**Background**

Structural steel shops weld stiffeners and end plates to long beams in batches of one to a few. Welders are scarce, and teaching a robot every beam takes longer than welding it. These shops need a seven-axis cantilever welding robot workstation that serves one long work area from one side.

**Goals**

- Weld anywhere on work 10 m long and 2 m wide, with seams 0.4 to 1.0 m above the floor and the torch pointing down.
- Carry a 6 kg tool on an ISO 9409-1-63-4-M6 flange.
- Follow the real seam, since plates are tacked by hand.
- Move along the work at 0.4 m/s or more.
- Feed 1.2 mm wire from 250 kg drums, 510 mm across and 835 mm high, which the hall crane changes from above.
- Let nothing sink when the power fails, and let a person then free any axis.

**Constraints**

- 100 stations a year.
- The work area's far long side and both its ends stay open for loading.
- The station is at most 13.5 m long. The crane passes at 4 m. Whatever stands on the floor keeps to a strip 1.4 m wide.
- At most 6 t in all; no delivered piece longer than 7 m.
- Fixed with M20 anchors to an ordinary hall floor, which is not level.
- Supply: three-phase 380 V, 50 Hz, 45 kW at peak. Ambient -10 to 45 °C, with spatter and grinding dust.
- A middle-priced product: buyers compare it with a welder's wages, but expect years of two-shift work.
- The maker is a steel fabricator with its own machine shop. At this volume there is no money for dies or permanent moulds, and large sheets have to be deburred by hand.

The designer's answer:

**Where the arm has to hang**

An arm of about 2 m reach covers some 4 m of work from one spot, so one axis must run lengthwise and six are left for the torch. A cross slide on the cantilever would be an eighth axis. I can do without it if the arm sits over the middle of the 2 m width.

The arm could stand on a low cantilever or hang from a high one. A low beam passes just over 1 m high work and shadows the seams below it. I hang the arm: its mounting face is at 3,076 mm and its shoulder at 2,501 mm. J1 stands 1,915 mm from the track's middle, so the work begins 915 mm out, clear of the track.

The upper arm is 810 mm long, and the wrist lies √(1,130² + 260²) = 1,160 mm beyond the elbow. With the tool flange facing down, the wire leans 35° and its tip is 705 mm below the wrist. For a seam at 0.4 m the wrist is 1,396 mm below the shoulder, which leaves √(1,970² - 1,396²) + 160 = 1,550 mm of radius round J1. At the edge of the width that is still 1,180 mm along the work. The buffers leave 9,600 mm of travel and the limit switch 9,360 of that, so the arm covers 11.7 m. High seams right under J1 are welded with the carriage to one side, because J2 stops 80° back.

**Carrying the overhang**

I estimate the arm at 280 kg and the beam at 510 kg. About the track's middle they give 280 × 9.81 × 1.915 + 510 × 9.81 × 0.57 = 8.1 kN m, and a stretched arm adds about 1.1. The guides are 726 mm apart, so the couple is 12.7 kN. If the two blocks nearest the column on each side took it all, each would see 6.3 kN, or 12 kN with a quarter of the moving weight, against a rating of 77.6 kN. I use size 45 guides with three blocks a side.

The column is a box of 10 mm S355, 400 × 530 mm, with I = 7.6 × 10⁸ mm⁴. Its top tilts by 9.2 × 10⁶ × 2,690 / (210,000 × 7.6 × 10⁸) = 0.00016 rad, which lowers the arm by 0.3 mm. Most of that is constant; the arm's own reaching changes it by under 0.04 mm either way, before beam, joints and guides. The column flares to 840 mm at the top to spread the head bolts. The beam is a similar box, 400 × 360 mm.

Plate suits 100 a year: it is laser-cut, bent and welded round diaphragms. Welding pulls it out of true, so the flanges start 30 mm thick and are milled to 25, and the bed's guide pads lose 8 mm when their seats are cut. The bed is two 6 m frames of 150 mm square tube, spliced on site. Each of its 20 feet is levelled by a jack screw and then stands on a shim made as thick as the floor needs.

**Moving 2.4 tonnes**

A ball screw over this travel fails by its own weight: one of 50 mm, resting in a bearing at each end, would sag about 260 mm. I take a module 3 rack and a 30-tooth pinion behind a 20 : 1 gearbox. The 3 kW motor gives 14.3 × 20 / 0.045 = 6.4 kN before losses. I count on 4 kN, or 1.7 m/s². At the motor's rated 2,000 rpm the carriage runs at 0.47 m/s. A jack screw sets the mesh.

Cabinet, power source and wire drum could stand on the floor, but then wire and weld hoses would trail over the whole travel. They ride on the carriage. Only mains, earth, weld return, network and safety leads, gas and air pass through the drag chain.

**Six joints, from the shoulder out**

Stretched level, the arm loads J2 with (49 × 0.4 + 39 × 0.87 + 15 × 1.56 + 10 × 2.11) × 9.81 = 960 N m, on estimated masses and without the loom. The 3 kW motor gives 9.6 × 145.6 = 1,400 N m and its cycloidal reducer is rated 1,225; I allow 1,180. J3 needs about 260 N m and is allowed 400, under its reducer's 412.

J1 lifts nothing. The stretched arm has about 155 kg m², so the allowed 600 N m turns it up at 220°/s². Its reducer doubles as the joint's bearing and sees about 1,250 N m of tilt against 2,450.

At the wrist I take the 6 kg tool 150 mm ahead of the flange. J5 then needs 6 × 9.81 × 0.25 = 15 N m against 24. J4 needs little more and is allowed 76. J6, with the mass 100 mm off its axis, needs 6 N m against 16. These three use strain wave units. J5's and J6's motors sit back in the fork and drive by belts, which keeps the wrist slim.

Base, turret and upper arm are ductile iron, where stiffness counts. From the elbow outward the castings are A356, because their mass loads J2 and J3. All are sand cast: patterns pay at 100 a year. The wrist body has bores on three sides and a slot on the fourth, and is milled from a block.

**Leads through turning joints**

A loom outside J1 would catch on the work, so motor leads, weld cable, hoses and the wire's conduit go through J1's hollow reducer. Clamped close on both sides of the joint, they would be wrung. I put the upper clamp inside the beam, which leaves 0.59 m free: 165° / 0.59 m = 280° per metre. That calls for cable rated for 360°. J4 is hollow too, and the torch package runs through forearm, wrist and flange. A laser seam sensor sits beside the torch.

**Putting it together**

The bed is levelled and spliced first, then come guides, rack, carriage and drive. Column and beam are erected and bolted. The arm is built on the bench, link on link, and lifted under the beam while its leads are drawn up through the arm pad's window. Two hand holes in the beam's top reach the cable saddles and the loom clamp. Cabinet, source, chain, drum and covers follow. A pin through reamed holes resets each arm axis after a motor change.

**Check against the brief**

- Work 10 × 2 m, seams at 0.4 to 1.0 m: met, with 11.7 m of length at the lowest corners.
- 6 kg tool: met. J2 is the tightest, at 960 of 1,180 N m, and the 220 N m left would hold 22 kg of loom a metre out.
- Flange: met; four M6 on 63 mm.
- Following the seam: to be tested.
- 0.4 m/s: met, 0.47 at rated motor speed.
- Wire drum: met. It stands clear of the beam for the crane. Its steel band is drawn 1 mm from the front lip, but it can be set 5 mm further back, as the flanges under the beam end 10 mm behind it.
- Power failure: met. J2's brake holds 16 × 145.6 = 2,330 N m, and a box with its own battery frees one brake at a time.
- Open sides: met; everything on the floor is on the track's side.
- Length 12.01 of 13.5 m with the arm over the work, height 3.48 of 4 m, floor strip 1.20 of 1.4 m, longest piece 6.0 of 7 m: met. Stretched along the track, the arm could swing about 1.8 m past the far end and 1.3 m past the near one, so the controller must bound it at both. People load there, so the safety controller must enforce that bound before release. This is missed: the model has no safe position signals. Which axes must give them, how far the arm runs on after a stop and what it all costs have still to be worked out.
- Mass: about 5.0 t by estimate, to be weighed.
- Floor: met for the M20 anchors. The carriage's 2,400 × 9.81 × 0.532 = 12.5 kN m outweighs the overhang's 9.2, so at rest none is pulled. Jack screws and shims level the bed, but how uneven a floor they can take has still to be worked out: shims thicker than the 4 mm drawn need longer foot screws than M16 × 30.
- 45 kW: to be tested. That is 68 A behind an 80 A breaker, but the breakers behind that one together pass 79 A, so it rests on arc and drives not peaking together. Their joint peak has to be added up before release and, if it passes 45 kW, the drives' power capped while the arc burns.
- -10 to 45 °C, spatter and dust: to be tested, the cabinet above all, whose heat balance at 45 °C must be worked out first.
- Years of two-shift work: not shown. The lives of reducers, guides and welds must be calculated for that duty, and the twisting leads tested.
- Price: not costed.

Some weak spots stay open. The top speeds I enter for the six arm axes lie above the motors' rated 3,000 rpm (J6: 630 / 6 × 50 = 5,250), and the track's 500 mm/s lies a little above its motor's 2,000 rpm, so the motors' short-time range must be confirmed. J4, J5 and J6 have no hard stops. With the sensor turned toward the motor box, its knob would meet the fork at 114°, and only the controller bars that pose. Before release these three axes need hard stops or safe limits, and the knob a shape or place that clears the fork. Left square, the long sheets' edges would cut a hand, so they are broken by 0.3 mm, those of the cabinet and its doors too, at the price of more handwork. Where an open edge is still drawn square, as on the drum shelf's side lips, a note on the drawing has to ask for the same break.

design.py (build123d, millimetres) builds the pieces and their assembly, and ends with product, the parts list, where each made piece names the folder of its shop programs. Its other words: bodies: what moves as one, the first standing still; joins: how the copies of a body hold; joints: a tree, each at 0 in the pose drawn; after: joints that move first; holds_by: the pair that keeps a setting, or hand, or load; stops: copies that meet at the end of a range; couples: gears, screws, belts and cables; cables: drawn only; order: each copy with the way it comes from, and how far; show: about six seconds of the product at work; stands: false if it is held, hung or bolted down; mounted: what a wall, door or bench holds; carries: the load of its use; yearly: how many are made in a year; spec: the ratings, loads, sizes and flows of such a product; drives: what moves each axis; tools: tool points with their payload; tolerances: datums, sizes and fits that matter, by piece. Part 1 of 8:

FILE: design.py
"""Seven-axis cantilever welding workstation: floor track, column and beam, and a six-axis arm hung beneath the beam."""
import math
from collections import defaultdict, namedtuple
from contextlib import contextmanager
from functools import cache

from build123d import *


# ---------------------------------------------------------------- fasteners
PITCH = {3: 0.5, 4: 0.7, 5: 0.8, 6: 1, 8: 1.25, 10: 1.5, 12: 1.75, 16: 2, 20: 2.5, 24: 3}
CLEAR = {3: 3.4, 4: 4.5, 5: 5.5, 6: 6.6, 8: 9, 10: 11, 12: 13.5, 16: 17.5, 20: 22}  # ISO 273 medium
SINK = {4: 8, 5: 10, 6: 11, 8: 15, 10: 18, 12: 20, 16: 26, 20: 34}  # counterbores and spot faces
CAP_HEAD = {3: (5.5, 2.5), 4: (7, 3), 5: (8.5, 4), 6: (10, 5), 8: (13, 6), 10: (16, 8), 12: (18, 10), 16: (24, 14), 20: (30, 17)}  # ISO 4762: head, key
BUTTON_HEAD = {3: (5.7, 1.65, 2), 4: (7.6, 2.2, 2.5), 5: (9.5, 2.75, 3), 6: (10.5, 3.3, 4), 8: (14, 4.4, 5)}  # ISO 7380: head, height, key
NUT = {8: (13, 6.8), 12: (18, 10.8), 16: (24, 14.8)}  # ISO 4032: flats, height
WASHER = {5: (5.3, 10, 1), 12: (13, 24, 2.5)}  # ISO 7089: bore, outside, thickness
BOSS_D, BOSS_H, LOCK_WASHER_T, LUG_PALM, LUG_BARREL, LUG_END = 12, 16, 0.7, 2, 7.5, 24  # earth points
DRAFT = 1.5  # on sand castings
STOCK = 3  # left on cast faces that are machined
LEAD_IN = 0.5  # chamfer at the mouth of a fit
EDGE_BREAK = 0.3  # on the open edges of sheets that are too large to tumble
SEAL_LEAD, SEAL_ANGLE = 2.5, 30  # length and angle of the chamfer over which an O-ring goes in

# ---------------------------------------------------------------- track: x along it from its near end, y = 0 its middle
SECTION_L, TRACK_HALF, TRACK_TOP = 6000, 440, 325
TRACK_L = 2 * SECTION_L
FOOT_COUNT, FOOT_PITCH = 5, 1310
FLOOR_L, FLOOR_W, FLOOR_T, FLOOR_Y, ANCHOR_X = 330, 135, 16, 532, 130  # the M20 anchors belong to the hall's floor
FOOT_L, FOOT_W, FOOT_T, FOOT_OUT, FOOT_SCREW_X = 190, 240, 12, 580, 48
SHIM_W, SHIM_T, JACK = 110, 4, (16, 40)  # the jack screw levels a foot, and shims as thick as the floor needs then carry it
RIB_L, RIB_H, RIB_T, RIB_X = 125, 54, 12, 78
BED_Z, TUBE, TUBE_WALL, TUBE_R = FLOOR_T + SHIM_T + FOOT_T, 150, 10, 15
COVER_L, COVER_T, COVER_LOW, COVER_LIP, COVER_SCREW_ZS = 1500, 2, 88, 120, (115, 140)
COVER_SCREWS = 4, 400  # pairs, pitch
TUBE_OUT = TRACK_HALF - COVER_T
GUIDE_Y, TUBE_IN, BED_TOP = TUBE_OUT - TUBE / 2, TUBE_OUT - TUBE, BED_Z + TUBE
CROSS, CROSS_WALL, CROSS_R = 100, 5, 10
END_T, END_COVER_T = 20, 3
END_NOTCH = (315, 262), (170, 225)  # where the end cover's upper edge turns
END_SCREWS = (130, 390), (60, 145)  # y, z
JOINT_BOLTS, JOINT_DOWEL = ((180, 240), (65, 130)), (210, 97)  # y, z
SPLICE_L, SPLICE_H, SPLICE_T, SPLICE_SCREWS = 230, 150, 20, (50, 90)
TRAY_W, TRAY_H, TRAY_T, TRAY_GAP, TRAY_SCREW = 165, 105, 2.5, 5, (25, 40)  # a trough that guides both runs of the chain; its lengths meet on the cross tubes
GLIDE_L, GLIDE_GAP, GLIDE_T, GLIDE_SCREWS, GLIDE_SCREW_Z = 1490, 5, 3, (4, 300), 25  # two, end to end before the anchor, carry the upper run where no lower run lies under it
TRAY_Z = BED_Z + CROSS
RAIL_W, RAIL_H, RAIL_PITCH, RAIL_SINK, RAIL_HOLES = 45, 38, 105, 17, 38  # size 45 ball guide
PAD_W, PAD_H, PAD_STEP, PAD_HOLES = 90, 30, 8, 19  # the step is the stock for milling the welded bed
PAD_L, SEAT_Z = PAD_HOLES * RAIL_PITCH, BED_TOP + PAD_H - PAD_STEP
RACK_M, RACK, RACK_TEETH, RACK_SCREWS, RACK_SINK = 3, 29, 206, 16, 9
RACK_L = RACK_TEETH * math.pi * RACK_M
RACK_PAD, RACK_PAD_H, RACK_PAD_CUT, RACK_OVERHANG = 35, 50, 6, 5  # the rack's teeth overhang the pad, so that no pinion passes over it
RACK_Y, RACK_SCREW_Y = TUBE_IN - RACK_PAD - RACK_OVERHANG, 16  # pitch line; screws behind it
TRAVEL = -1850, 7750  # from buffer to buffer
DOG_L, DOG_T, DOG_Y, DOG_Z, DOG_LEAD = 200, 6, (106, 146), (146, 231), 120  # the switch trips DOG_LEAD before the buffer, and stays tripped over its stroke
STOP_W, STOP_Z, STOP_T, BUFFER_Y, BUFFER_Z, BUFFER = 104, (47, 256), 25, -236, 200, 100
CHAIN_W, CHAIN_H, CHAIN_R, CHAIN_PITCH, CHAIN_ANCHOR, CHAIN_SIDE, CHAIN_LID = 150, 50, 150, 75, 60, 10, 3
CHAIN_CURL_X = 4000  # the chain rises from the tow arm in a bend that faces the column, set back to the carriage's nose so that it stays inside the track at the far buffer
CHAIN_BEND_X, CHAIN_FIXED_X = 7920, 6740  # it rolls back into the tray where the full travel and the buffers' stroke need it, and is anchored near mid-travel
CHAIN_Z = TRAY_Z + TRAY_T

# ---------------------------------------------------------------- carriage, column and beam: x = 0 is the column's middle
COLUMN_X = 3280
BLOCK_L, BLOCK_W, BLOCK_H, BLOCK_HOLES = 140, 120, 60, (80, 100)  # size 45 flanged block
BLOCK_XS = -1100, -300, 200
CARRIAGE_X, CARRIAGE_HALF, CARRIAGE_T, SKIM = (-1230, 330, 600), 425, 30, 3
CARRIAGE_WINDOW = -950, -400, -170, 150
NOSE_Y = -150  # from here the carriage's nose runs out at 45 degrees
BLOCK_SINK = 15  # counterbores of the blocks' screws
CARRIAGE_Z = SEAT_Z + BLOCK_H - SKIM
CARRIAGE_TOP = CARRIAGE_Z + CARRIAGE_T
STRIKER_W, STRIKER_H, STRIKER_T, STRIKER_XS = 90, 100, 25, (-1210, 235)
DECK_X, DECK_HALF, DECK_Z, DECK_T, RIM_W, RIM_H, RIM_WALL, RIM_R, RIM_TOP = (-1370, -270), 405, 405, 8, 40, 60, 3, 6, 420
RISER_Y, RISER_T, RISER_SCREWS = 270, 15, (-1285, -695)
PINION_TEETH, PINION_X, GEARBOX_RATIO = 30, 385, 20
PINION_Y = RACK_Y - RACK_M * PINION_TEETH / 2
DRIVE_PLATE, DRIVE_STOCK, DRIVE_T, DRIVE_SCREWS = (220, 190), 20, 18, (88, 25)  # faced on both sides
MESH_BLOCK, MESH_GAP, MESH_SCREW, MESH_Z = (50, 26, 20), 16, (12, 50), 11  # a jack screw sets the pinion's mesh, and takes the force that parts the teeth
GEARBOX, GEARBOX_L, GEARBOX_PILOT, GEARBOX_PCD, GEARBOX_SHAFT = 142, 135, 130, 165, 40
FELT_TEETH, FELT_X = 18, 550  # on the carriage's nose, where the oil cartridge is seen and changed
FELT_Y = RACK_Y - RACK_M * FELT_TEETH / 2
SWITCH_X, SWITCH_Y, SWITCH_SINK = -1050, -170, 6  # the limit switch's screw heads lie behind the face that passes the dogs
TOW_W, TOW_H, TOW_WALL, TOW_R, TOW_CHEEK_T = 140, 60, 4, 8, 5
TOW_X = -380, CHAIN_CURL_X - CHAIN_R - 5 - COLUMN_X  # the tow arm leads the cables from the chain to the carriage's window
TOW_PAD, TOW_PAD_XS, TOW_SCREW_Y = (60, 220, 10), (-300, 280), 92
COLUMN_W, COLUMN_D, HEAD_D, FLARE_Z, FLARE_R, WALL = 400, 530, 840, 2670, 25, 10
FLANGE_T, FLANGE_LEFT, MOUNT_Z = 30, 25, 3076  # flanges as welded, and as milled
FLANGE_STOCK = FLANGE_T - FLANGE_LEFT
SOLE_L, SOLE_D, SOLE_BOLTS = 520, 770, ((233, 250), (100, 288))
PLINTH_T, PLINTH_H, PLINTH_Y, PLINTH_TAB = 50, 45, (170, 300, 312), 125  # two plinths lift the sole over the track's covers, and the cables pass between them
GUSSET_H, GUSSET_L, GUSSET_T, GUSSET_X = 120, 112, 15, 180
SOLE_Z = CARRIAGE_TOP + PLINTH_H
COLUMN_Z = SOLE_Z + FLANGE_LEFT
COLUMN_TOP = MOUNT_Z - FLANGE_LEFT
FRONT_HOLES = 200, 1360  # y, z
HEAD_L, HEAD_FLANGE_D, HEAD_BOLTS = 500, 940, (226, (-440, -250, 0, 250, 440))
DIAPHRAGM_ZS = 800, 1700, 2600
DUCT_W, DUCT_D = 200, 260  # windows for the cables
BEAM_Y, BEAM_H = (-2130, 870), 360
BEAM_Z = MOUNT_Z + FLANGE_LEFT
BULKHEAD_YS = 410, -410, -1600
LUG_COUNT, LUG_PITCH, LUG_BASE, LUG_TIP, LUG_H, LUG_T = 4, 250, 80, 28, 120, 25
LIFT_PAD, LIFT_T, LIFT_YS = 110, 20, (60, -1100)
SADDLE_D, SADDLE_WALL, SADDLE_Z, SADDLE_IN = 101.6, 3.6, 95, (185, 90)  # the cables turn over these tubes, so far from the column's and from J1's axis
J1_Y, ARM_PAD, BASE_BOLTS, BASE_DOWELS = -1915, 390, 330, (118, 170)
HAND_HOLE, HAND_COVER, HAND_YS = (160, 240), (210, 290, 3), (-200, J1_Y + 60)  # over both saddles
CONDUIT_D, CONDUIT_R, CONDUIT_PORT_Z = 8, 125, 2170  # the wire's conduit, its least bend, and where it enters the column
CONDUIT_X, CONDUIT_ZS, CONDUIT_LEG = -35, (230, 590), 16  # its two clamps on the upper arm's cover
SHELF_Z, SHELF_L, SHELF_HALF, SHELF_T, SHELF_LIP, BRACE_L, BRACE_H, BRACE_Y = 830, 585, 270, 8, 130, 230, 150, 235
DRUM_X, DRUM_D, DRUM_H, DRUM_BAND, HOOD_H, HOOD_TOP = 518, 510, 835, (70, 1.5), 315, 130
CLEANER_X, CLEANER_Z, CLEANER_SCREWS = 55, 620, ((-50, 55), (-60, 35))
CLEANER_W, CLEANER_H, CLEANER_D, CLEANER_DECK = (-100, 70), (-110, 90), (50, 85), 70  # its frame: across, up, and out from the column; the clamp's deck
CLEANER_SPINDLE, CLEANER_CHUTE, CLEANER_TRAY = (-8, 160), (128, 165), (45, 168, -195)  # across and out; the tray's rim
AIR_VALVE_Y, AIR_VALVE_SCREWS, SERVICE_HOLE = -110, 38, 25  # on the column's back, level with the cleaner

# ---------------------------------------------------------------- arm: each link as if the arm stood upright, x forward, y to its left, z away from the beam
SHOULDER_X, SHOULDER_Z, UPPER_L, ELBOW_Z, FOREARM_L = 160, 575, 810, 260, 1130
LEAN, WRIST_BEND = 16, 24
Motor = namedtuple("Motor", "frame length cap_d cap_l pilot pilot_h pcd screw flange shaft shaft_l key")
TRACK_MOTOR = Motor(180, 185, 110, 35, 114.3, 3, 200, 12, 18, 35, 70, 10)
J1_MOTOR = Motor(130, 175, 100, 30, 110, 5, 145, 8, 12, 22, 45, 6)
J2_MOTOR = Motor(130, 200, 112, 62, 110, 5, 145, 8, 12, 22, 55, 6)
J3_MOTOR = Motor(130, 185, 100, 50, 110, 5, 145, 8, 12, 22, 55, 6)
J4_MOTOR = Motor(80, 155, 66, 25, 70, 3, 90, 5, 8, 19, 32, 6)
WRIST_MOTOR = Motor(60, 92, 52, 18, 50, 3, 70, 4, 6, 12, 27, 4)
Reducer = namedtuple("Reducer", "od flange pcd screw count pilot back out_z out_d out_pcd out_screw out_count bore")
J1_REDUCER = Reducer(250, 25, 233, 10, 14, 199, 23, 50, 160, 128, 12, 12, 73)
J2_REDUCER = Reducer(221, 24, 204, 10, 16, 186, 22, 52, 160, 126, 12, 12, 0)
J3_REDUCER = Reducer(159, 20, 146, 6, 16, 133, 18, 48, 118, 92, 10, 12, 0)
J4_REDUCER = Reducer(170, 11, 156, 6, 12, 140, 32.5, 25, 112, 90, 5, 12, 51)
J5_REDUCER = Reducer(79, 7, 71, 4, 6, 60, 6, 20, 38, 27, 5, 6, 0)
J6_REDUCER = Reducer(93, 10, 85, 4, 8, 76, 15, 28, 68, 58, 4, 8, 41)
RATIOS = {"J1": 36.75, "J2": 145.61, "J3": 105, "J4": 50, "J5": 100, "J6": 50}
J1_GEARS, J4_GEARS, MITRE = (2, 26, 84), (1.5, 60, 72), (1.5, 44)  # module and teeth
BACKLASH = 0.08
J1_OFFSET, J4_OFFSET = J1_GEARS[0] * sum(J1_GEARS[1:]) / 2, J4_GEARS[0] * sum(J4_GEARS[1:]) / 2
FIT, PRESS, SLIP, FLOAT, SHAFT_COLLAR, END_WASHER = 0.04, 0.01, 0.01, 0.02, 3, 2.5  # off a pilot; on a bearing seat; round a standing outer ring (H7); round a floating bearing
BASE_R, BASE_H, BASE_WALL, BASE_HALF, BASE_FLANGE, BASE_BOX = 206, 190, 11, 188, 30, (380, 106, 184)
FLUTE_R, FLUTE_DEPTH = 100, 4  # the base's wall is hollowed behind each of its bolts
CARRIER_Z, CARRIER_GRIP, J1_TUBE, TUBE_SEAT = 130, 24, (70, 62, 84), 4.1
BASE_WINDOW, BASE_LID, BASE_LID_Z = (130, 100), (184, 150, 4), 98
J1_STOP_X, BATTERY_BOARD, BATTERY_BOARD_AT, CONNECTOR_AT = -240, (112, 60), 14, -34
PLUG_PITCH, ENCODER_PLUG_YS = 15, (23, 8)  # from the drives, to the motors
TURRET_R, TURRET_RING, TURRET_RING_Z, TURRET_RIM, TURRET_WALL = 208, 216, 245, 345, 9
J1_SEAT, J1_GEAR_Z, J1_GEAR_W, J1_MOTOR_Z, PINION_FLOOR = CARRIER_Z + J1_REDUCER.out_z, 214, 18, 260, 206.5
TURRET_Y, TURRET_TOP, SHOULDER_R = (-108, 128), 440, 128
TURRET_FRONT, TURRET_EDGE, TURRET_BLEND, COLLAR_R = 194, 16, 6, 99  # the turret's cheek: where it leaves the ring, its edge radius, its blend into the drum, and the recess for J2's motor
COLLAR_SLOPE, COLLAR_SWEEP, COLLAR_LOW, COLLAR_DRAFT = 48, 150, 22, 3  # its near side falls away in one sweep round that motor
J2_SEAT, J3_SEAT, RECESS, INPUT_GEAR_GRIP = 63, 53, 3, 68  # reducer seats and the input gear's screw, from the motor flanges
J1_STOP, J3_STOP = (16, 32, 40, 30, 16), (12, 18, 24, 18, 0)  # screw, sleeve, pad, height, and how deep the screw's head is sunk
J1_GREASE, J2_GREASE, J3_GREASE_Y, MOTOR_RING, TUBE_RING = (-24, 74), 73, -30, (110, 3, 118, 2.3), (70, 2, 75.4, 1.5)  # plugs; O-rings: bore, cord, groove, its depth
J2_STOP, J2_LUG, J2_PORT, HARNESS_PORT = (222, -140, 275), (-104, -174, 215, 297), (118, 72), (50, 395)
J2_REAR_STOP, J2_REAR_LUG = (36, -136, 471), (-100, -158, 14, 62, 436)  # halts the upper arm short of the loom: the buffer's seat; the lug's y, its x and its foot
EYE_SPOT, EYE_Z, EYE_BOSS = (-152, 118), 376, 28
UPPER_Y, UPPER_PARTING, UPPER_WALL, UPPER_STEP = (-112, -204), -119, 9, (555, -98)
UPPER_HUBS, UPPER_WAIST, UPPER_RIBS, UPPER_HOLES = (112, 76), (104, 64), (175, 650), (290, 455)
UPPER_COVER, UPPER_COVER_T, UPPER_TIP_Y, J3_STOP_Z = (185, 630), 6, -150, 695  # the cover closes the channel against torsion
UPPER_COVER_SCREWS, UPPER_PADS, UPPER_PAD = (6, 81), (290, 570), (44, 5, -160)  # count a side, pitch; pads on both edges: length, height, how far back
ELBOW_R, ELBOW_Y, ELBOW_WEB, ELBOW_FACE, ELBOW_REAR, ELBOW_TUBE, ELBOW_FLANGE = 95, -93, -48, 210, -5, (54, 43), 75
ELBOW_FLANGE_T, ELBOW_BLEND, ELBOW_EDGE = 14, 50, 9
ZERO_SPOT_FACE = 7, 2  # a flat in the round edge, on which the drill for J3's zero pin starts
ELBOW_BAY_Z, ELBOW_WINDOW, ELBOW_PORT = 112, (112, 80), (50, 270)  # ways for the leads
PORTS = {"Harness": 54, "Turret": 36, "Elbow": 40, "Wrist lead": 30, "Conduit": 16}
HARNESS_D, CLAMP_X, CLAMP_Y, CLAMP_ZS, UPPER_RIB_H = 46, 33, -151, (240, 570), 28
CLAMP_BAND, LOOM_BRACKET_T = 2.8, 4
CLAMP_R = HARNESS_D / 2 + CLAMP_BAND
# The loom is clamped on both sides of J1, and twists between: high over the base, on a bridge that hangs under the beam's top, and where it leaves the turret
BASE_LOOM_D, BASE_CLAMP_LEG, BASE_CLAMP_Z, BRIDGE_SCREW, BRIDGE_HALF, BRIDGE_RIM = 58, 39, -280, (74, 40), 55, 12
LOOP_YS, LOOP_ZS = (120, 100), (-352, 60)  # the motors' leads rise from the base so far beside J1's axis, and turn over into that clamp: crest and foot
SERVICE_LOOP_Y, TRUNK_Y = 160, 55  # the weld cable and hoses swing into it from the other side, and the leads from the drives come down clear of it
TURRET_CLAMP_Y, CLAMP_SPACER, TURRET_BRACKET, TURRET_BRACKET_SCREWS = -136, 8, (113, -150, 385, 440), (102, (398, 427))
TUBE_BUSH, LINER_BUSH = (J1_TUBE[1], 59, 10), (52, 44, 4.5)  # keep the cables off the rims of J1's tube and J4's liner: hole, bore, length
# Each axis has a reamed hole in both its links; a pin passes them with the arm upright, the forearm level and the wrist straight, and sets its zero. Pin, radius, angle
J1_ZERO, J2_ZERO, J3_ZERO, J4_ZERO, J5_ZERO, J6_ZERO = (6, 178, 225), (4, 118, 60), (4, 87, -60), (6, 96, 90), (4, 47, 45), (4, 42.5, 90)
J1_ZERO_TOP, J4_LUG = BASE_H - 5, (9, 18)  # the base's boss; radius and length of the forearm's lug
J4_ROOM, J4_ACCESS = 27, 32  # the pinion's room, and the way to its screw when the motor is changed
J4_PLATE, J4_HOUSING, J4_LOBE, J4_GEAR_X, J4_GEAR_W, J4_BOLT_R = 13, 57, 33, ELBOW_FACE + 16, 17, 64
J4_COLLAR, J4_COLLAR_T, J4_LOBE_R, J4_FAR_LOBE, J4_LOBE_EDGE = 86, 22, 58, (-47, -118, 46), 10  # the gear housing: a collar for the reducer, and a lobe round the pinion that swells toward the elbow's web
J4_WEB_SCREWS, J4_LOBE_SCREW, J4_GEAR_ROOM = (-68, (-80, -125)), (52, -68), 114
J4_SEAL, J4_MOTOR_RING, J4_PLUG_Z, J4_FILLER, J4_DRAIN = (48, 62, 7), (70, 1.5, 74.2, 1.1), 12, -50, 60  # the spur gears run in a sealed oil bath
J4_SEAT = ELBOW_FACE + J4_PLATE + J4_HOUSING
TUBE_R_OUT, FOREARM_WALL, TUBE_END, TUBE_FLANGE_R, TUBE_FLANGE_T, TUBE_PCD, TUBE_HUB, TUBE_HOLE = 66, 5, 652, 80, 16, 146, 13.5, TUBE_RING[0]
LINER, LINER_COLLAR, LINER_SHIM, SHIM_BORE = (J4_SEAL[0], 45, 103.5), (80, 3), 2, 63  # keeps the cables off J4's turning input: outside, bore, length
FORK_REAR, FORK_Y, FORK_GAP, FORK_HUB, FORK_ROOT = TUBE_END - FOREARM_L, 63, 49, 52, (250, 46)
NECK_R, NECK_BORE, NECK_END = 57, 98, -340
MOTOR_BOX, MOTOR_WINDOW = (-420, -232, 22, 164), (-397, -251, 47, 139)
PLUG_NOTCH = 24, 8  # lets each wrist motor go in with its angled plugs on
BELT_PITCH, PULLEY_TEETH, BELT_W, J5_BELT, J6_BELT, PULLEY_Y = 5, 20, 9, 850, 700, 72  # HTD 5M
MOTOR_Z, MOTOR_RISE, MOTOR_PLATE, PLATE_SCREWS = 93, 10, (70, 128, 6), (20, 54.5)
J5_SPAN, J6_SPAN = ((length - BELT_PITCH * PULLEY_TEETH) / 2 for length in (J5_BELT, J6_BELT))
J5_SPOT = -math.sqrt(J5_SPAN ** 2 - (MOTOR_Z + MOTOR_RISE) ** 2), MOTOR_Z + MOTOR_RISE
J6_SPOT = -math.sqrt(J6_SPAN ** 2 - (MOTOR_Z - MOTOR_RISE) ** 2), MOTOR_Z - MOTOR_RISE
FORK_SLOPE, BELT_COVER_H, BOX_COVER_H, BELT_COVER_WALL = 16, 34, 54, 4
WRIST_HALF, WRIST_R, WRIST_SEAT, J6_SEAT, WRIST_FLOOR, WRIST_SLOT = 47, 47, 45, 58, 33, (43, 21)  # the torch package's slot: width, floor
GEAR_ROOM, GEAR_WALL, WRIST_SEAL, WRIST_CAP, WRIST_GREASE_X = 70, 26, (40, 47, 4), (37, 4), 33  # the mitre gears' sealed room begins GEAR_WALL from the wrist's centre
MITRE_TOE, MITRE_BACK, MITRE_HUBS, KEY_L = 0.85, 42, (12, 29), 10
CARTRIDGE_Y, CARTRIDGE_L, CARTRIDGE_FLANGE, CARTRIDGE_PCD, SUPPORT_BEARING, SHAFT_BEARING = 43, 20, (85, 2.5), 78, (70, 90, 10), (12, 24, 6)
HUB_BORE, HUB_PCD, HUB_COLLAR, KEEPER_T = 40, 54, (75, 1.5), 2  # the support bearing lies between its hub's collar and a keeper; two jacking screws draw the hub off with it
FLANGE_X, FLANGE_D, FLANGE_PCD, FLANGE_RECESS = 100, 80, 63, 40  # ISO 9409-1-63-4-M6
SLEEVE_X, SLEEVE_BORE, FLANGE_SPIGOT, FLANGE_RIM, PACKAGE_D = 19, 34, 50, 4, 26  # the flange's sleeve leads the torch package through J6
MOUNT_END, NECK_D, NECK_BEND_X, NECK_BEND, NECK_TIP, NOZZLE_D = 263, 16, 592, 35, 138, 25
BRACKET_T, BRACKET_Y, BRACKET_END, MOUNT_GRIP = 10, 66, 196, 12
CHEEK_T, CHEEK_Y, CHEEK_END, CHEEK_RIM = 4, 24, 185, 13  # the sensor bracket's two gussets
GRIP_W, GRIP_H, GRIP_Z, GRIP_SCREW, GRIP_SLIT = 32, 42, (172, 258), (92, 242), 2  # the slit clamp in which the sensor's post slides and turns
POST_X, POST_D, POST_L, LINK_Y = 206, 16, 60, 130
LINK_W, LINK_T, LINK_FLAT, LINK_SLOT = 36, 5, 26, 8  # the slot sets how far ahead of the wire the sensor looks
SENSOR_ALONG, SENSOR_TILT, SENSOR = 150, 17, (44, 88, 92)
SHIELD_W, SHIELD_T, SHIELD_BENDS = 36, 1.5, ((44, 72), (-28, 104), (-34, 140))  # a folded plate with a slot for the beam
FEEDER_X, FEEDER_Z, FEEDER_L, FEEDER_DROP, FEEDER_T, FEEDER_HALF = -200, -32, 116, 100, 6, 43
FEEDER_MOTOR, FEEDER_GUSSET, FEEDER_GUSSET_T = (-30, -40), (115, 125), 4
FEEDER_LOOM_D, FEEDER_CLAMP_SCREW, FEEDER_CLAMP_TILT = 30, (-85, 22), 18  # a clamp on the far gusset keeps the feeder's leads inboard of the upper arm

# ---------------------------------------------------------------- cabinet and power source: z = 0 on the deck; the cabinet's x = 0 is its front
CABINET_AT, CABINET_D, CABINET_HALF, CABINET_H, SHEET, ROOF_T = (-1228, -52), 488, 305, 975, 2, 3
DOOR_Z, DOOR_SPLIT, DOOR_HALF, DOOR_GAP, DOOR_LIP, BAY_Z, BAY_DEPTH = (140, 925), 149, 278, 3, 16, (24, 120), 70
HINGE_ZS, STRIP_HINGE_ZS, HINGE_H, HINGE_Y, KNUCKLE_Z = (279, 536, 797), (287, 807), 56, DOOR_HALF + 6, 7.2
HANDLE_Y, HANDLE_Z, HANDLE_L = 108, 540, 160
BUTTON_Y, MAIN_SWITCH_Z, STOP_BUTTON_Z, BUTTON_ZS, SOCKET_ZS = 212, 803, 711, (652, 596), (542, 491)
SWITCH_PLATE, SWITCH_SHAFT = (72, 6), 8
VENT, VENT_HOLE, VENT_AT = 160, 126, (156, 262)
FAR_FAN, OUTLETS, RESISTOR, RESISTOR_AT = (156, 150), ((156, 670), (156, 850)), (70, 300, 45), (340, 420)  # on the far wall, where no filter lies over the resistor
RELEASE_BOX, RELEASE_AT = (100, 150, 60), (156, 440)  # frees the brakes by hand, from the side away from the arm
WALL_HOLE, RESISTOR_LEAD, THERMAL_LEAD, RELEASE_LEAD = 16, (362, 190), (318, 190), (156, 300)
EYE_X, EYE_Y = 244, 220
PANEL_X, PANEL_HALF, PANEL_Z, PANEL_T = 455, 285, (130, 940), 5
DOOR_POST, DOOR_POST_T, DOOR_FOAM, DOOR_SCREW_Y, DOOR_SCREW_ZS = (129, 179), 6, (12, 3), 165, (260, 880)  # behind the gap between the doors
REBATE_OUT, REBATE_IN, REBATE_BACK = 6, 12, 2 * SHEET + BOSS_H  # runs round behind the doors' opening and carries their gasket
DOOR_POST_BACK = REBATE_BACK + DOOR_POST_T
BRAKE_BOARD, BRAKE_BOARD_AT, TRACK_BATTERY_AT = (160, 80), (-185, 200), (-74, 200)
Device = namedtuple("Device", "w h d spots")  # on the mounting plate, seen from the door
DEVICES = {"Large servo drive": Device(100, 200, 200, [(x, 790) for x in (-112, 0, 112, 224)]), "Small servo drive": Device(50, 170, 170, [(x, 545) for x in (120, 180, 240)]),
           "Industrial PC": Device(150, 170, 85, [(10, 545)]), "IO module": Device(36, 100, 75, [(-90, 545)]), "Network switch": Device(40, 120, 90, [(-133, 545)]),
           "Safety controller": Device(45, 120, 110, [(-180, 545)]), "Power supply": Device(65, 125, 115, [(-240, 545)]), "Contactor": Device(55, 85, 95, [(170, 290), (240, 290)]),
           "Main breaker": Device(78, 130, 85, [(-222, 763)]), "Mains filter": Device(60, 180, 90, [(-12, 290)]), "Mains terminals": Device(100, 40, 45, [(205, 395)]), "Control terminals": Device(100, 80, 45, [(80, 320)]),
           "Drive breaker": Device(54, 85, 75, [(-84, 350)]), "Branch breaker": Device(54, 85, 75, [(-139, 350)]), "Source breaker": Device(54, 85, 75, [(-194, 350)]), "Control breaker": Device(54, 85, 75, [(-249, 350)])}
FLOOR_HOLE, WIRING_LEVEL, DUCT_Z, SOURCE_SLOT, SOURCE_BOX = (120, 260, -115, 135), 255, 347, (74, 324, DECK_HALF - RIM_W), (308, 408)
EARTH_AT, EARTH_BAR_AT, EARTH_BAR, DOOR_EARTHS = (10, 158), (180, 165), (150, 20), ((170, 200), (-250, 200))
EARTH_CLAMPS, EARTH_PITCH, EARTH_STUD_H, EARTHED = 8, 15, 12, ("Large servo drive", "Small servo drive", "Mains filter", "Power supply")  # two rows of clamps on the bar
BRAKE_PLUGS = {"supply": (-64, 26), "release": (-5, 26), "axes": [(-60 + 20 * k, -26) for k in range(7)]}
BRAKE_OHMS = 24, 30, 27, 30, 57, 80, 80  # track, J1 to J6
WELDER_X, WELDER_W, WELDER_Y, COOLER_H, WELDER_H, WELDER_KNEE, WELDER_SLOPE = -485, 330, (-290, 320), 278, 755, 520, 75


# ================================================================ sketches, solids and machined features
UP, DOWN, EAST, WEST, NORTH, SOUTH = (0, 0, 1), (0, 0, -1), (1, 0, 0), (-1, 0, 0), (0, 1, 0), (0, -1, 0)
CENTRE = [(0, 0)]
Cut = namedtuple("Cut", "kind plane spots d depth core above", defaults=(0, 0))


def polar(r, angle, about=(0, 0)):
    return about[0] + r * math.cos(math.radians(angle)), about[1] + r * math.sin(math.radians(angle))


def circle_of(count, pcd, start=0, about=(0, 0)):
    return [polar(pcd / 2, start + 360 * k / count, about) for k in range(count)]


def grid(xs, ys):
    return [(x, y) for x in xs for y in ys]


def both(*values):
    return [way * v for v in values for way in (-1, 1)]


def row(count, pitch):
    return [(k - (count - 1) / 2) * pitch for k in range(count)]


def facing(normal, origin=(0, 0, 0)):
    """A work plane that looks along normal. Its x is the piece's x, or the piece's y where it looks along x."""
    return Plane(origin, x_dir=(0, normal[0], 0) if abs(normal[0]) == 1 else EAST, z_dir=normal)


def top(z):
    return facing(UP, (0, 0, z))


def under(z):
    return facing(DOWN, (0, 0, z))


def flip(spots):
    """The same spots as seen from the other side."""
    return [(x, -y) for x, y in spots]


def outline(corners):
    """A face through corners (x, y) or (x, y, radius)."""
    points, runs = [Vector(c[0], c[1]) for c in corners], []
    for k, (p, corner) in enumerate(zip(points, corners)):
        a, b = (points[k - 1] - p).normalized(), (points[(k + 1) % len(points)] - p).normalized()
        r, half = corner[2] if len(corner) > 2 else 0, math.acos(max(-1, min(1, a.dot(b)))) / 2
        runs.append((p + a * (r / math.tan(half)), p + (a + b).normalized() * (r / math.sin(half) - r), p + b * (r / math.tan(half))) if r else (p,))
    return closed(runs)


def closed(runs):
    """A face from points and three-point arcs, joined by lines."""
    edges = []
    for run, after in zip(runs, runs[1:] + runs[:1]):
        if len(run) == 3:
            edges.append(Edge.make_three_point_arc(*run))
        if (after[0] - run[-1]).length > 1e-6:
            edges.append(Edge.make_line(run[-1], after[0]))
    face = Face(Wire(edges))
    return face if face.normal_at().Z > 0 else -face


def oblong(x0, x1, y0, y1, r=0):
    return outline([(x0, y0, r), (x1, y0, r), (x1, y1, r), (x0, y1, r)])


def disc(r, about=(0, 0)):
    return Pos(*about) * Face(Wire.make_circle(r))


def hull(circles):
    """The outline of a belt round circles (x, y, radius), given anticlockwise."""
    normals = [math.degrees(math.atan2(b[1] - a[1], b[0] - a[0]) - math.acos((a[2] - b[2]) / math.dist(a[:2], b[:2]))) for a, b in zip(circles, circles[1:] + circles[:1])]
    return closed([tuple(Vector(*polar(c[2], normals[k - 1] + f * ((normals[k] - normals[k - 1]) % 360), c)) for f in (0, 0.5, 1)) for k, c in enumerate(circles)])


def folded(points, t, r):
    """The section of a sheet, t thick and bent with inner radius r, that lies to the left of points."""
    points, right, left = [Vector(*p) for p in points], [], []
    for k, p in enumerate(points):
        a = (p - points[k - 1] if k else points[1] - p).normalized()
        b = (points[k + 1] - p).normalized() if k + 1 < len(points) else a
        turn, q = a.cross(b).Z, p + Vector(-a.Y - b.Y, a.X + b.X) * (t / (1 + a.dot(b)))
        radii = (0, 0) if abs(turn) < 1e-9 else (r + t, r) if turn > 0 else (r, r + t)
        right.append((p.X, p.Y, radii[0]))
        left.append((q.X, q.Y, radii[1]))
    return outline(right + left[::-1])


def block(x0, x1, y0, y1, z0, z1, r=0, mode=Mode.ADD):
    """Adds a box between those bounds, its upright edges rounded by r."""
    return extrude(Pos(0, 0, z0) * oblong(x0, x1, y0, y1, r), z1 - z0, dir=UP, mode=mode)


def turned(profile, plane=Plane.XY, mode=Mode.ADD):
    """Adds the solid of revolution of profile [(radius, z), ...] about the plane's z."""
    return revolve(plane.location * (Plane.XZ * outline(profile)), Axis(plane.origin, plane.z_dir), mode=mode)


def rod(d, z0, z1, plane=Plane.XY, bore=0, mode=Mode.ADD):
    return turned([(bore / 2, z0), (d / 2, z0), (d / 2, z1), (bore / 2, z1)], plane, mode)


def drilled(plane, spots, d, depth):
    """Plain holes, from the plane into the metal."""
    return Cut("drill", plane, spots, d, depth)


def reamed(plane, spots, d, depth, blind=False):
    return Cut("ream", plane, spots, d, depth, 3 if blind else 0)


def tapped(plane, spots, m, depth, blind=True):
    """Threads, depth deep; a blind one is drilled three pitches further."""
    return Cut("tap", plane, spots, m, depth, 3 * PITCH[m] if blind else 0)


def sunk(plane, spots, d, depth, above=0):
    """Counterbores and spot faces."""
    return Cut("sink", plane, spots, d, depth, 0, above)


def bored(plane, d, depth, core=0, above=0, spots=CENTRE, fit=False):
    """A round pocket or faced ring, depth below the plane. core: the hole that is there before; above: metal over the plane; fit: H7 with a lead-in."""
    return Cut("fit" if fit else "bore", plane, spots, d, depth, core, above)


def zero_hole(zero, plane, depth, blind=False, hand=1):
    """One half of an axis's zero pin hole; hand: -1 where the plane looks from the other side."""
    d, r, angle = zero
    return reamed(plane, [polar(r, hand * angle)], d, depth, blind)


def seal_bore(plane, d, depth, core):
    """An H7 seat with the long lead-in that an O-ring needs."""
    return Cut("seal", plane, CENTRE, d, depth, core)


def milled(plane, x0, x1, y0, y1, depth, above=0, r=0):
    """A flat, or with r a pocket, depth below the plane."""
    return Cut("pocket" if r else "face", plane, [(x0, y0), (x1, y1)], 2 * r, depth, 0, above)


def cutter(cut):
    r, z = cut.d / 2, -cut.depth
    if cut.kind in ("face", "pocket"):
        (x0, y0), (x1, y1) = cut.spots
        return [cut.plane.location * Solid.extrude(Pos(0, 0, z) * oblong(x0, x1, y0, y1, r), (0, 0, cut.depth + cut.above))]
    profile = [(0, cut.above), (r, cut.above), (r, z), (0, z)]
    if cut.kind == "step":  # leaves a boss of the core's diameter
        profile[0], profile[3] = (cut.core / 2, cut.above), (cut.core / 2, z)
    if cut.kind == "fit":
        profile[1:2] = [(r + LEAD_IN, cut.above)] * bool(cut.above) + [(r + LEAD_IN, 0), (r, -LEAD_IN)]
    if cut.kind == "seal":
        profile[1:2] = [(r + SEAL_LEAD * math.tan(math.radians(SEAL_ANGLE)), 0), (r, -SEAL_LEAD)]
    if cut.kind in ("tap", "ream") and cut.core:
        pilot = r - (PITCH[cut.d] / 2 if cut.kind == "tap" else 0.1)
        profile[3:] = [(pilot, z), (pilot, z - cut.core), (0, z - cut.core - pilot * math.tan(math.radians(20)))]
    tool = Solid.revolve(Plane.XZ * outline(profile), 360, Axis.Z)
    return [cut.plane.location * Pos(x, y) * tool for x, y in cut.spots]


def machine(cuts):
    """Takes the machined features out of the part that is being built."""
    for cut in cuts:
        add(cutter(cut), mode=Mode.SUBTRACT)


def threads(cuts):
    return [{"male": False, "d": c.d, "pitch": PITCH[c.d], "from": c.plane.from_local_coords((x, y, 0)), "to": c.plane.from_local_coords((x, y, -c.depth))} for c in cuts if c.kind == "tap" for x, y in c.spots]


def stud(d, pitch, z0, z1, male=True):
    return [{"male": male, "d": d, "pitch": pitch, "from": [0, 0, z0], "to": [0, 0, z1]}]


def plate(face, t, cuts=(), windows=()):
    """A flat plate on z = 0, less its windows and holes."""
    with BuildPart() as part:
        extrude(face, t, dir=UP)
        for window in windows:
            extrude(window, t, dir=UP, mode=Mode.SUBTRACT)
        machine(cuts)
    return part.part


def deburred(sheet, longer=120):
    """A sheet with its long cut edges broken."""
    with BuildPart() as part:
        add(sheet)
        sides = defaultdict(list)
        for face in part.faces().filter_by(GeomType.PLANE):
            for edge in face.edges().filter_by(GeomType.LINE):
                sides[edge].append(face)
        chamfer([edge for edge, faces in sides.items() if len(faces) == 2 and edge.length > longer], EDGE_BREAK)
    return part.part


def box_tube(w, h, wall, r, length):
    with BuildPart() as tube:
        with BuildSketch(Plane.YZ):
            RectangleRounded(w, h, r)
            RectangleRounded(w - 2 * wall, h - 2 * wall, r - wall, mode=Mode.SUBTRACT)
        extrude(amount=length / 2, both=True)
    return tube.part


def gear_outline(module, teeth, backlash, start=0):
    """Involute teeth, 20 degrees; a tooth's middle lies at the angle start."""
    pitch = module * teeth / 2
    base, root, tip = pitch * math.cos(math.radians(20)), pitch - 1.25 * module, pitch + module
    involute = lambda r: math.tan(a := math.acos(min(base / r, 1))) - a
    half = lambda r: math.degrees((math.pi * module / 2 - backlash) / (2 * pitch) + involute(pitch) - involute(r))
    foot, runs = max(base, root + 0.4 * module), []
    heel = half(foot) + math.degrees(0.18 * module / root)
    for k in range(teeth):
        point = lambda r, angle: Vector(*polar(r, start + 360 * k / teeth + angle))
        flank = [(foot, half(foot)), (pitch, half(pitch)), (tip, half(tip))]
        runs += [(point(root, -heel),), tuple(point(r, -a) for r, a in flank), tuple(point(r, a) for r, a in flank[::-1]), (point(root, heel),)]
    return closed(runs)


# ================================================================ standard fasteners
@cache
def make_cap_screw(m, length):
    head, key = CAP_HEAD[m]
    with BuildPart() as screw:
        turned([(0, -length), (m / 2 - 0.5, -length), (m / 2, 0.5 - length), (m / 2, 0), (head / 2, 0), (head / 2, 0.9 * m), (head / 2 - 0.1 * m, m), (0, m)])
        with BuildSketch(Plane.XY.offset(m)):
            RegularPolygon(key / 2, 6, major_radius=False)
        extrude(amount=-0.55 * m, mode=Mode.SUBTRACT)
    return screw.part


@cache
def make_button_screw(m, length):
    head, height, key = BUTTON_HEAD[m]
    with BuildPart() as screw:
        turned([(0, -length), (m / 2 - 0.5, -length), (m / 2, 0.5 - length), (m / 2, 0), (head / 2, 0), (head / 2, 0.3 * height), (0.3 * head, height), (0, height)])
        with BuildSketch(Plane.XY.offset(height)):
            RegularPolygon(key / 2, 6, major_radius=False)
        extrude(amount=-0.6 * height, mode=Mode.SUBTRACT)
    return screw.part


@cache
def make_set_screw(m, length):
    with BuildPart() as screw:
        turned([(0, -length), (0.33 * m, -length), (m / 2, 0.17 * m - length), (m / 2, 0), (0, 0)])
        with BuildSketch():
            RegularPolygon(m / 4, 6, major_radius=False)
        extrude(amount=-0.4 * m, mode=Mode.SUBTRACT)
    return screw.part


@cache
def make_nut(m):
    flats, height = NUT[m]
    with BuildPart() as nut:
        with BuildSketch():
            RegularPolygon(flats / 2, 6, major_radius=False)
            Circle(m / 2, mode=Mode.SUBTRACT)
        extrude(amount=height)
    return nut.part


@cache
def make_lock_nut(m):  # ISO 7040
    flats, height = NUT[m]
    with BuildPart() as nut:
        add(make_nut(m))
        turned([(m / 2, height), (0.47 * flats, height), (0.4 * flats, height + 0.3 * m), (m / 2, height + 0.3 * m)])
    return nut.part


@cache
def make_washer(m):
    bore, outside, t = WASHER[m]
    with BuildPart() as washer:
        rod(outside, 0, t, bore=bore)
    return washer.part


@cache
def make_dowel(d, length):
    with BuildPart() as pin:
        rod(d, 0, length)
        chamfer(pin.edges().filter_by(GeomType.CIRCLE), 0.08 * d)
    return pin.part


def buffer(d, height, m, length):
    """A buffer on a stud, seated on z = 0."""
    with BuildPart() as part:
        turned([(0, -length), (m / 2, -length), (m / 2, 0), (d / 2, 0), (d / 2, height, d / 10), (0, height)])
    return part.part


# ================================================================ track
FLOOR_CUTS = [drilled(top(FLOOR_T), grid(both(ANCHOR_X), [0]), CLEAR[20], FLOOR_T), tapped(top(FLOOR_T), grid(both(FOOT_SCREW_X), [0]), 16, FLOOR_T, False)]
FOOT_CUTS = [drilled(top(FOOT_T), grid(both(FOOT_SCREW_X), [0]), CLEAR[16], FOOT_T), tapped(top(FOOT_T), CENTRE, JACK[0], FOOT_T, False)]
COVER_SPOTS = grid(row(*COVER_SCREWS), COVER_SCREW_ZS)
TUBE_SIDE = facing(SOUTH, (0, -TUBE / 2, 0))
TUBE_CUTS = [tapped(TUBE_SIDE, [(c + x, z - BED_Z - TUBE / 2) for c in row(SECTION_L // COVER_L, COVER_L) for x, z in COVER_SPOTS], 6, TUBE_WALL, False),
             tapped(TUBE_SIDE, grid(both(*(SECTION_L / 2 - x for x in SPLICE_SCREWS)), [0]), 10, TUBE_WALL, False)]

CROSS_CUTS = [tapped(top(CROSS / 2), [(TRAY_SCREW[1], TRAY_SCREW[0]), (-TRAY_SCREW[1], -TRAY_SCREW[0])], 5, CROSS_WALL, False)]
END_SPOTS, JOINT_SPOTS = grid(both(*END_SCREWS[0]), END_SCREWS[1]), grid(both(*JOINT_BOLTS[0]), JOINT_BOLTS[1])
JOINT_DOWELS = grid(both(JOINT_DOWEL[0]), [JOINT_DOWEL[1]])
END_CUTS = [drilled(top(END_T), JOINT_SPOTS, CLEAR[16], END_T), tapped(top(END_T), END_SPOTS, 6, END_T, False), reamed(top(END_T), JOINT_DOWELS, 16, END_T)]
PAD_CUTS = [milled(top(PAD_H), -PAD_L / 2, PAD_L / 2, -RAIL_W / 2, PAD_W / 2, PAD_STEP), tapped(top(PAD_H - PAD_STEP), grid(row(PAD_HOLES, RAIL_PITCH), [0]), 12, PAD_H - PAD_STEP, False)]
RACK_XS = row(RACK_SCREWS, round(RACK_L / RACK_SCREWS))
RACK_PAD_CUTS = [milled(top(0), -RACK_L / 2, RACK_L / 2, 0, RACK - RACK_M, 0, RACK_PAD_CUT), tapped(top(0), grid(RACK_XS, [RACK_SCREW_Y]), 8, 20)]
STOP_CUTS = [tapped(top(STOP_T), [(TUBE_IN + BUFFER_Y, BUFFER_Z)], 12, STOP_T, False)]
SPLICE_CUTS = [drilled(top(SPLICE_T), grid(both(*SPLICE_SCREWS), [0]), CLEAR[10] + 1, SPLICE_T)]
TRAY_XS = row(FOOT_COUNT - 1, FOOT_PITCH)  # a tray's x = 0 lies midway between two cross tubes
TRAY_END = SECTION_L / 2 - TRAY_XS[-1]
TRAY_SPOTS = [(side * (FOOT_PITCH / 2 - TRAY_SCREW[0]), side * TRAY_SCREW[1]) for side in (-1, 1)]
CHAIN_SPOTS = grid([CHAIN_ANCHOR / 2], both(45))
CHAIN_FEED_X = TRAY_END + SECTION_L - CHAIN_FIXED_X
GLIDE_XS = [CHAIN_FIXED_X + GLIDE_L / 2 - k * (GLIDE_L + GLIDE_GAP) for k in (2, 1)]
GLIDE_SPOTS = grid(row(*GLIDE_SCREWS), [GLIDE_SCREW_Z])
GLIDE_CUTS = [tapped(facing(SOUTH, (0, TRAY_T - TRAY_W / 2, 0)), GLIDE_SPOTS, 5, GLIDE_T, False), tapped(facing(NORTH, (0, TRAY_W / 2 - TRAY_T, 0)), flip(GLIDE_SPOTS), 5, GLIDE_T, False)]


@cache
def make_floor_plate():
    return plate(oblong(-FLOOR_L / 2, FLOOR_L / 2, -FLOOR_W / 2, FLOOR_W / 2, 15), FLOOR_T, FLOOR_CUTS)


@cache
def make_foot_plate():
    return plate(oblong(-FOOT_L / 2, FOOT_L / 2, FLOOR_Y - FOOT_OUT, FLOOR_Y - FOOT_OUT + FOOT_W, 8), FOOT_T, FOOT_CUTS)


@cache
def make_foot_shim():  # slides in round the three screws
    edge, r = FLOOR_Y - FOOT_OUT, CLEAR[16] / 2
    return plate(oblong(-FOOT_L / 2, FOOT_L / 2, edge, edge + SHIM_W, 8), SHIM_T, windows=[hull([(x, 0, r), (x, SHIM_W, r)]) for x in row(3, FOOT_SCREW_X)])


@cache
def make_foot_rib():
    return plate(outline([(0, TUBE_R), (TUBE_R, 0), (RIB_L, 0), (RIB_L, 12), (25, RIB_H), (0, RIB_H)]), RIB_T)


@cache
def make_bed_tube():
    with BuildPart() as tube:
        add(box_tube(TUBE, TUBE, TUBE_WALL, TUBE_R, SECTION_L - 2 * END_T))
        machine(TUBE_CUTS)
    return tube.part


@cache
def make_cross_tube():
    with BuildPart() as tube:
        add(box_tube(CROSS, CROSS, CROSS_WALL, CROSS_R, 2 * TUBE_IN))
        machine(CROSS_CUTS)
    return tube.part


@cache
def make_bed_end_plate():
    step = SEAT_Z + RACK_PAD_CUT - RACK_PAD_H - 1
    side = [(TUBE_OUT, BED_Z), (TUBE_OUT, BED_TOP), (TUBE_IN + 1, BED_TOP), (TUBE_IN + 1, step), (TRAY_W / 2 + 8, step), (TRAY_W / 2 + 8, TRAY_Z - 2, 10)]
    return plate(outline(side + [(-c[0], *c[1:]) for c in side[::-1]]), END_T, END_CUTS)


@cache
def make_guide_pad():  # the rail lies against the shoulder
    with BuildPart() as pad:
        block(-PAD_L / 2, PAD_L / 2, -PAD_W / 2, PAD_W / 2, 0, PAD_H)
        machine(PAD_CUTS)
    return pad.part


@cache
def make_rack_pad():  # the rack's back lies against the shoulder
    with BuildPart() as pad:
        block(-RACK_L / 2, RACK_L / 2, RACK_OVERHANG, RACK_OVERHANG + RACK_PAD, RACK_PAD_CUT - RACK_PAD_H, RACK_PAD_CUT)
        machine(RACK_PAD_CUTS)
    return pad.part


@cache
def make_stop_plate():
    return plate(outline([(0, STOP_Z[0]), (50, STOP_Z[0]), (STOP_W, BUFFER_Z - 45), (STOP_W, STOP_Z[1], 10), (0, STOP_Z[1], 10)]), STOP_T, STOP_CUTS)


@cache
def make_limit_dog():  # the limit switch passes 5 mm above it
    (web, tip), (foot, crest) = DOG_Y, DOG_Z
    with BuildPart() as dog:
        extrude(Plane.YZ * folded([(0, foot), (web, foot), (web, crest - DOG_T), (tip, crest - DOG_T)], DOG_T, DOG_T), DOG_L / 2, both=True)
    return dog.part


@cache
def make_track_buffer():
    return buffer(BUFFER, BUFFER, 12, STOP_T)


@cache
def make_splice_plate():
    return plate(oblong(-SPLICE_L / 2, SPLICE_L / 2, -SPLICE_H / 2, SPLICE_H / 2, 8), SPLICE_T, SPLICE_CUTS)


def side_cover(notch):
    """notch: -1 or 1, the end that leaves room for the splice plate."""
    with BuildPart() as cover:
        extrude(Plane.YZ * folded([(COVER_LIP, TRACK_TOP), (0, TRACK_TOP), (0, COVER_LOW)], COVER_T, COVER_T), COVER_L / 2 - 1, both=True)
        machine([drilled(facing(SOUTH), COVER_SPOTS, CLEAR[6] + 0.4, COVER_T)])
        if notch:
            block(notch * COVER_L / 2 - SPLICE_L / 2 - 4, notch * COVER_L / 2 + SPLICE_L / 2 + 4, -1, COVER_T + 1, 0, BED_TOP + 4, mode=Mode.SUBTRACT)
    return cover.part


@cache
def make_side_cover():
    return deburred(side_cover(0))


@cache
def make_left_splice_cover():
    return deburred(side_cover(1))


@cache
def make_right_splice_cover():
    return deburred(side_cover(-1))


def end_cover():
    side = [(TRACK_HALF, BED_Z, 3), (TRACK_HALF, TRACK_TOP, 4), (END_NOTCH[0][0], TRACK_TOP, 3), (*END_NOTCH[0], 5), (*END_NOTCH[1], 50)]
    return plate(outline(side + [(-c[0], *c[1:]) for c in side[::-1]]), END_COVER_T, [drilled(top(END_COVER_T), END_SPOTS, CLEAR[6], END_COVER_T)])


@cache
def make_end_cover():
    return deburred(end_cover())


def tray(end, middle, feed=False):
    """middle: where it lies in its bed section. The feed tray lies turned round, in the far section."""
    glides = [(TRACK_L - x if feed else x) - SECTION_L / 2 - middle for x in GLIDE_XS]
    glide_spots = [(glide + x, z) for glide in glides for x, z in GLIDE_SPOTS if -FOOT_PITCH / 2 < glide + x < end]
    with BuildPart() as part:
        extrude(Plane.YZ.offset(end - TRAY_GAP / 2) * folded([(-TRAY_W / 2, TRAY_H), (-TRAY_W / 2, 0), (TRAY_W / 2, 0), (TRAY_W / 2, TRAY_H)], TRAY_T, TRAY_T), end + FOOT_PITCH / 2 - TRAY_GAP, dir=WEST)
        machine([drilled(top(TRAY_T), TRAY_SPOTS, CLEAR[5] + 0.5, TRAY_T)])
        machine([drilled(facing(SOUTH, (0, -TRAY_W / 2, TRAY_T)), glide_spots, CLEAR[5] + 0.5, TRAY_W)])
        if feed:  # the chain's fixed end, and the window through which the supply rises
            machine([drilled(top(TRAY_T), [(CHAIN_FEED_X - x, y) for x, y in CHAIN_SPOTS], CLEAR[8], TRAY_T)])
            block(CHAIN_FEED_X + 20, CHAIN_FEED_X + 230, -56, 56, 0, TRAY_T, 20, Mode.SUBTRACT)
    return part.part


@cache
def make_chain_tray():
    return deburred(tray(FOOT_PITCH / 2, TRAY_XS[-2]))


@cache
def make_end_tray():
    return deburred(tray(TRAY_END, TRAY_XS[-1]))


@cache
def make_feed_tray():
    return deburred(tray(TRAY_END, TRAY_XS[-1], True))


@cache
def make_glide_rail():  # z = 0 on the tray's floor; its top is level with the chain's lower run
    half = TRAY_W / 2 - TRAY_T
    with BuildPart() as rail:
        extrude(Plane.YZ * folded([(half, TRAY_T), (half, CHAIN_H), (-half, CHAIN_H), (-half, TRAY_T)], GLIDE_T, GLIDE_T), GLIDE_L / 2, both=True)
        machine(GLIDE_CUTS)
    return deburred(rail.part)


def rail_section(play):
    w, h = RAIL_W / 2 + play, RAIL_H + play
    side = [(w, -play), (w, 16), (w - 6, 21), (w - 6, 26), (w, 31), (w, h - 2), (w - 2, h)]
    return Plane.YZ * outline(side + [(-y, z) for y, z in side[::-1]])


@cache
def make_guide_rail():
    spots = grid(row(RAIL_HOLES, RAIL_PITCH), [0])
    with BuildPart() as rail:
        extrude(rail_section(0), RAIL_HOLES * RAIL_PITCH / 2, both=True)
        machine([sunk(top(RAIL_H), spots, SINK[12], RAIL_SINK), drilled(top(RAIL_H), spots, 14, RAIL_H)])
    return rail.part


@cache
def make_rack():  # y = 0 is the pitch line; each end lies in the middle of a gap
    pitch, lean = math.pi * RACK_M, math.tan(math.radians(20)) * RACK_M
    teeth = [(x + way * (pitch / 4 + rise * lean), rise * RACK_M) for x in row(RACK_TEETH, pitch) for way, rise in ((-1, 1.25), (-1, -1), (1, -1), (1, 1.25))]
    with BuildPart() as rack:
        extrude(outline([(-RACK_L / 2, 1.25 * RACK_M), *teeth, (RACK_L / 2, 1.25 * RACK_M), (RACK_L / 2, RACK - RACK_M), (-RACK_L / 2, RACK - RACK_M)]), RACK, dir=UP)
        machine([sunk(top(RACK), grid(RACK_XS, [RACK_SCREW_Y]), SINK[8], RACK_SINK), drilled(top(RACK), grid(RACK_XS, [RACK_SCREW_Y]), 10, RACK)])
    return rack.part


# ================================================================ carriage
BLOCK_SPOTS = grid(both(BLOCK_HOLES[0] / 2), both(BLOCK_HOLES[1] / 2))
BLOCK_CUTS = [tapped(top(BLOCK_H), BLOCK_SPOTS, 12, 20, False)]
BLOCK_BOLTS = [(bx + x, by + y) for bx in BLOCK_XS for by in both(GUIDE_Y) for x, y in BLOCK_SPOTS]
PLINTH_SPOTS, PLINTH_DOWEL = grid(both(SOLE_BOLTS[0][0]), [SOLE_BOLTS[0][1]]) + grid(row(3, SOLE_BOLTS[1][0]), [SOLE_BOLTS[1][1]]), [(-SOLE_BOLTS[0][0], 190)]
SOLE_SPOTS, SOLE_DOWELS = (spots + [(-x, -y) for x, y in spots] for spots in (PLINTH_SPOTS, PLINTH_DOWEL))
PLINTH_CUTS = [tapped(top(PLINTH_H), PLINTH_SPOTS, 20, 28), reamed(top(PLINTH_H), PLINTH_DOWEL, 12, PLINTH_H)]
DRIVE_SPOTS = grid(both(DRIVE_SCREWS[0]), both(DRIVE_SCREWS[1]))
TOW_SPOTS, SWITCH_SPOTS = grid(TOW_PAD_XS, both(TOW_SCREW_Y)), grid(both(24), [0])
CARRIAGE_EARTH_SPOT = -1140, 70  # masked when the carriage is painted
CARRIAGE_CUTS = [*(milled(under(0), CARRIAGE_X[0], CARRIAGE_X[2], *sorted((way * (GUIDE_Y - BLOCK_W / 2 - 2), way * (CARRIAGE_HALF + 3))), SKIM) for way in (-1, 1)),
                 milled(top(CARRIAGE_T), PINION_X - DRIVE_PLATE[0] / 2 - 6, PINION_X + DRIVE_PLATE[0] / 2 + 6, PINION_Y - DRIVE_PLATE[1] / 2 - 6, PINION_Y + DRIVE_PLATE[1] / 2 + 6, SKIM, r=12),
                 sunk(top(CARRIAGE_T), BLOCK_BOLTS, SINK[12], BLOCK_SINK), drilled(top(CARRIAGE_T), BLOCK_BOLTS, CLEAR[12], CARRIAGE_T),
                 tapped(top(CARRIAGE_T), [(PINION_X + x, PINION_Y + y) for x, y in DRIVE_SPOTS], 12, CARRIAGE_T, False),
                 tapped(under(0), TOW_SPOTS, 10, 17), tapped(top(CARRIAGE_T), [(FELT_X, FELT_Y)], 16, CARRIAGE_T, False),
                 tapped(under(0), [(SWITCH_X + x, -SWITCH_Y) for x, _ in SWITCH_SPOTS], 5, 12), tapped(top(CARRIAGE_T), [CARRIAGE_EARTH_SPOT], 6, 12)]
DRIVE_CUTS = [bored(top(DRIVE_T), GEARBOX_PILOT, DRIVE_T, GEARBOX_PILOT - 4, fit=True), tapped(top(DRIVE_T), circle_of(4, GEARBOX_PCD, 45), 10, DRIVE_T, False)]
GEARBOX_CUTS = [drilled(top(14), circle_of(4, GEARBOX_PCD, 45), CLEAR[10], 14), tapped(top(GEARBOX_L), circle_of(4, 200, 45), 12, 22, False)]
SWITCH_CUTS = [sunk(top(25), SWITCH_SPOTS, SINK[5], SWITCH_SINK), drilled(top(25), SWITCH_SPOTS, CLEAR[5], 25)]
MESH_CUTS = [tapped(top(MESH_BLOCK[2]), [(0, MESH_Z)], MESH_SCREW[0], MESH_BLOCK[2], False)]
DRIVE_Z = CARRIAGE_TOP - SKIM + DRIVE_T
OUTPUT_CUTS = [tapped(under(SEAT_Z + 2 - DRIVE_Z), CENTRE, 12, 28, False)]
TOW_Z = CARRIAGE_Z - TOW_PAD[2] - TOW_H / 2
CURL_Z, CHAIN_ROOM = CHAIN_Z + CHAIN_R, CHAIN_W / 2 - CHAIN_SIDE
TOW_CHEEK_SPOTS = grid([CHAIN_H / 2 - CHAIN_R], (-12, -34))  # from the middle of the chain's first bend
CHAIN_CUTS = [tapped(facing(out, (0, out[1] * CHAIN_ROOM, 0)), spots, 6, CHAIN_SIDE, False) for out, spots in ((SOUTH, TOW_CHEEK_SPOTS), (NORTH, flip(TOW_CHEEK_SPOTS)))]  # threaded bushes in its end bracket


@cache
def make_guide_block():
    with BuildPart() as part:
        block(-BLOCK_L / 2, BLOCK_L / 2, -43, 43, 9.5, BLOCK_H - 2)  # end caps and wipers
        block(-52, 52, -BLOCK_W / 2, BLOCK_W / 2, BLOCK_H - 20, BLOCK_H)
        extrude(rail_section(0.1), BLOCK_L, both=True, mode=Mode.SUBTRACT)
        machine(BLOCK_CUTS)
    return part.part


@cache
def carriage_blank():
    x0, x1, x2 = CARRIAGE_X
    shape = outline([(x0, -CARRIAGE_HALF, 20), (x1, -CARRIAGE_HALF, 20), (x1, NOSE_Y, 20), (x2, NOSE_Y + x2 - x1, 20), (x2, CARRIAGE_HALF, 20), (x0, CARRIAGE_HALF, 20)])
    return plate(shape, CARRIAGE_T, [drilled(top(CARRIAGE_T), [(PINION_X, PINION_Y)], GEARBOX_PILOT + 6, CARRIAGE_T)], [oblong(*CARRIAGE_WINDOW, 60)])


@cache
def make_carriage_plate():
    with BuildPart() as part:
        add(carriage_blank())
        machine(CARRIAGE_CUTS)
    return part.part
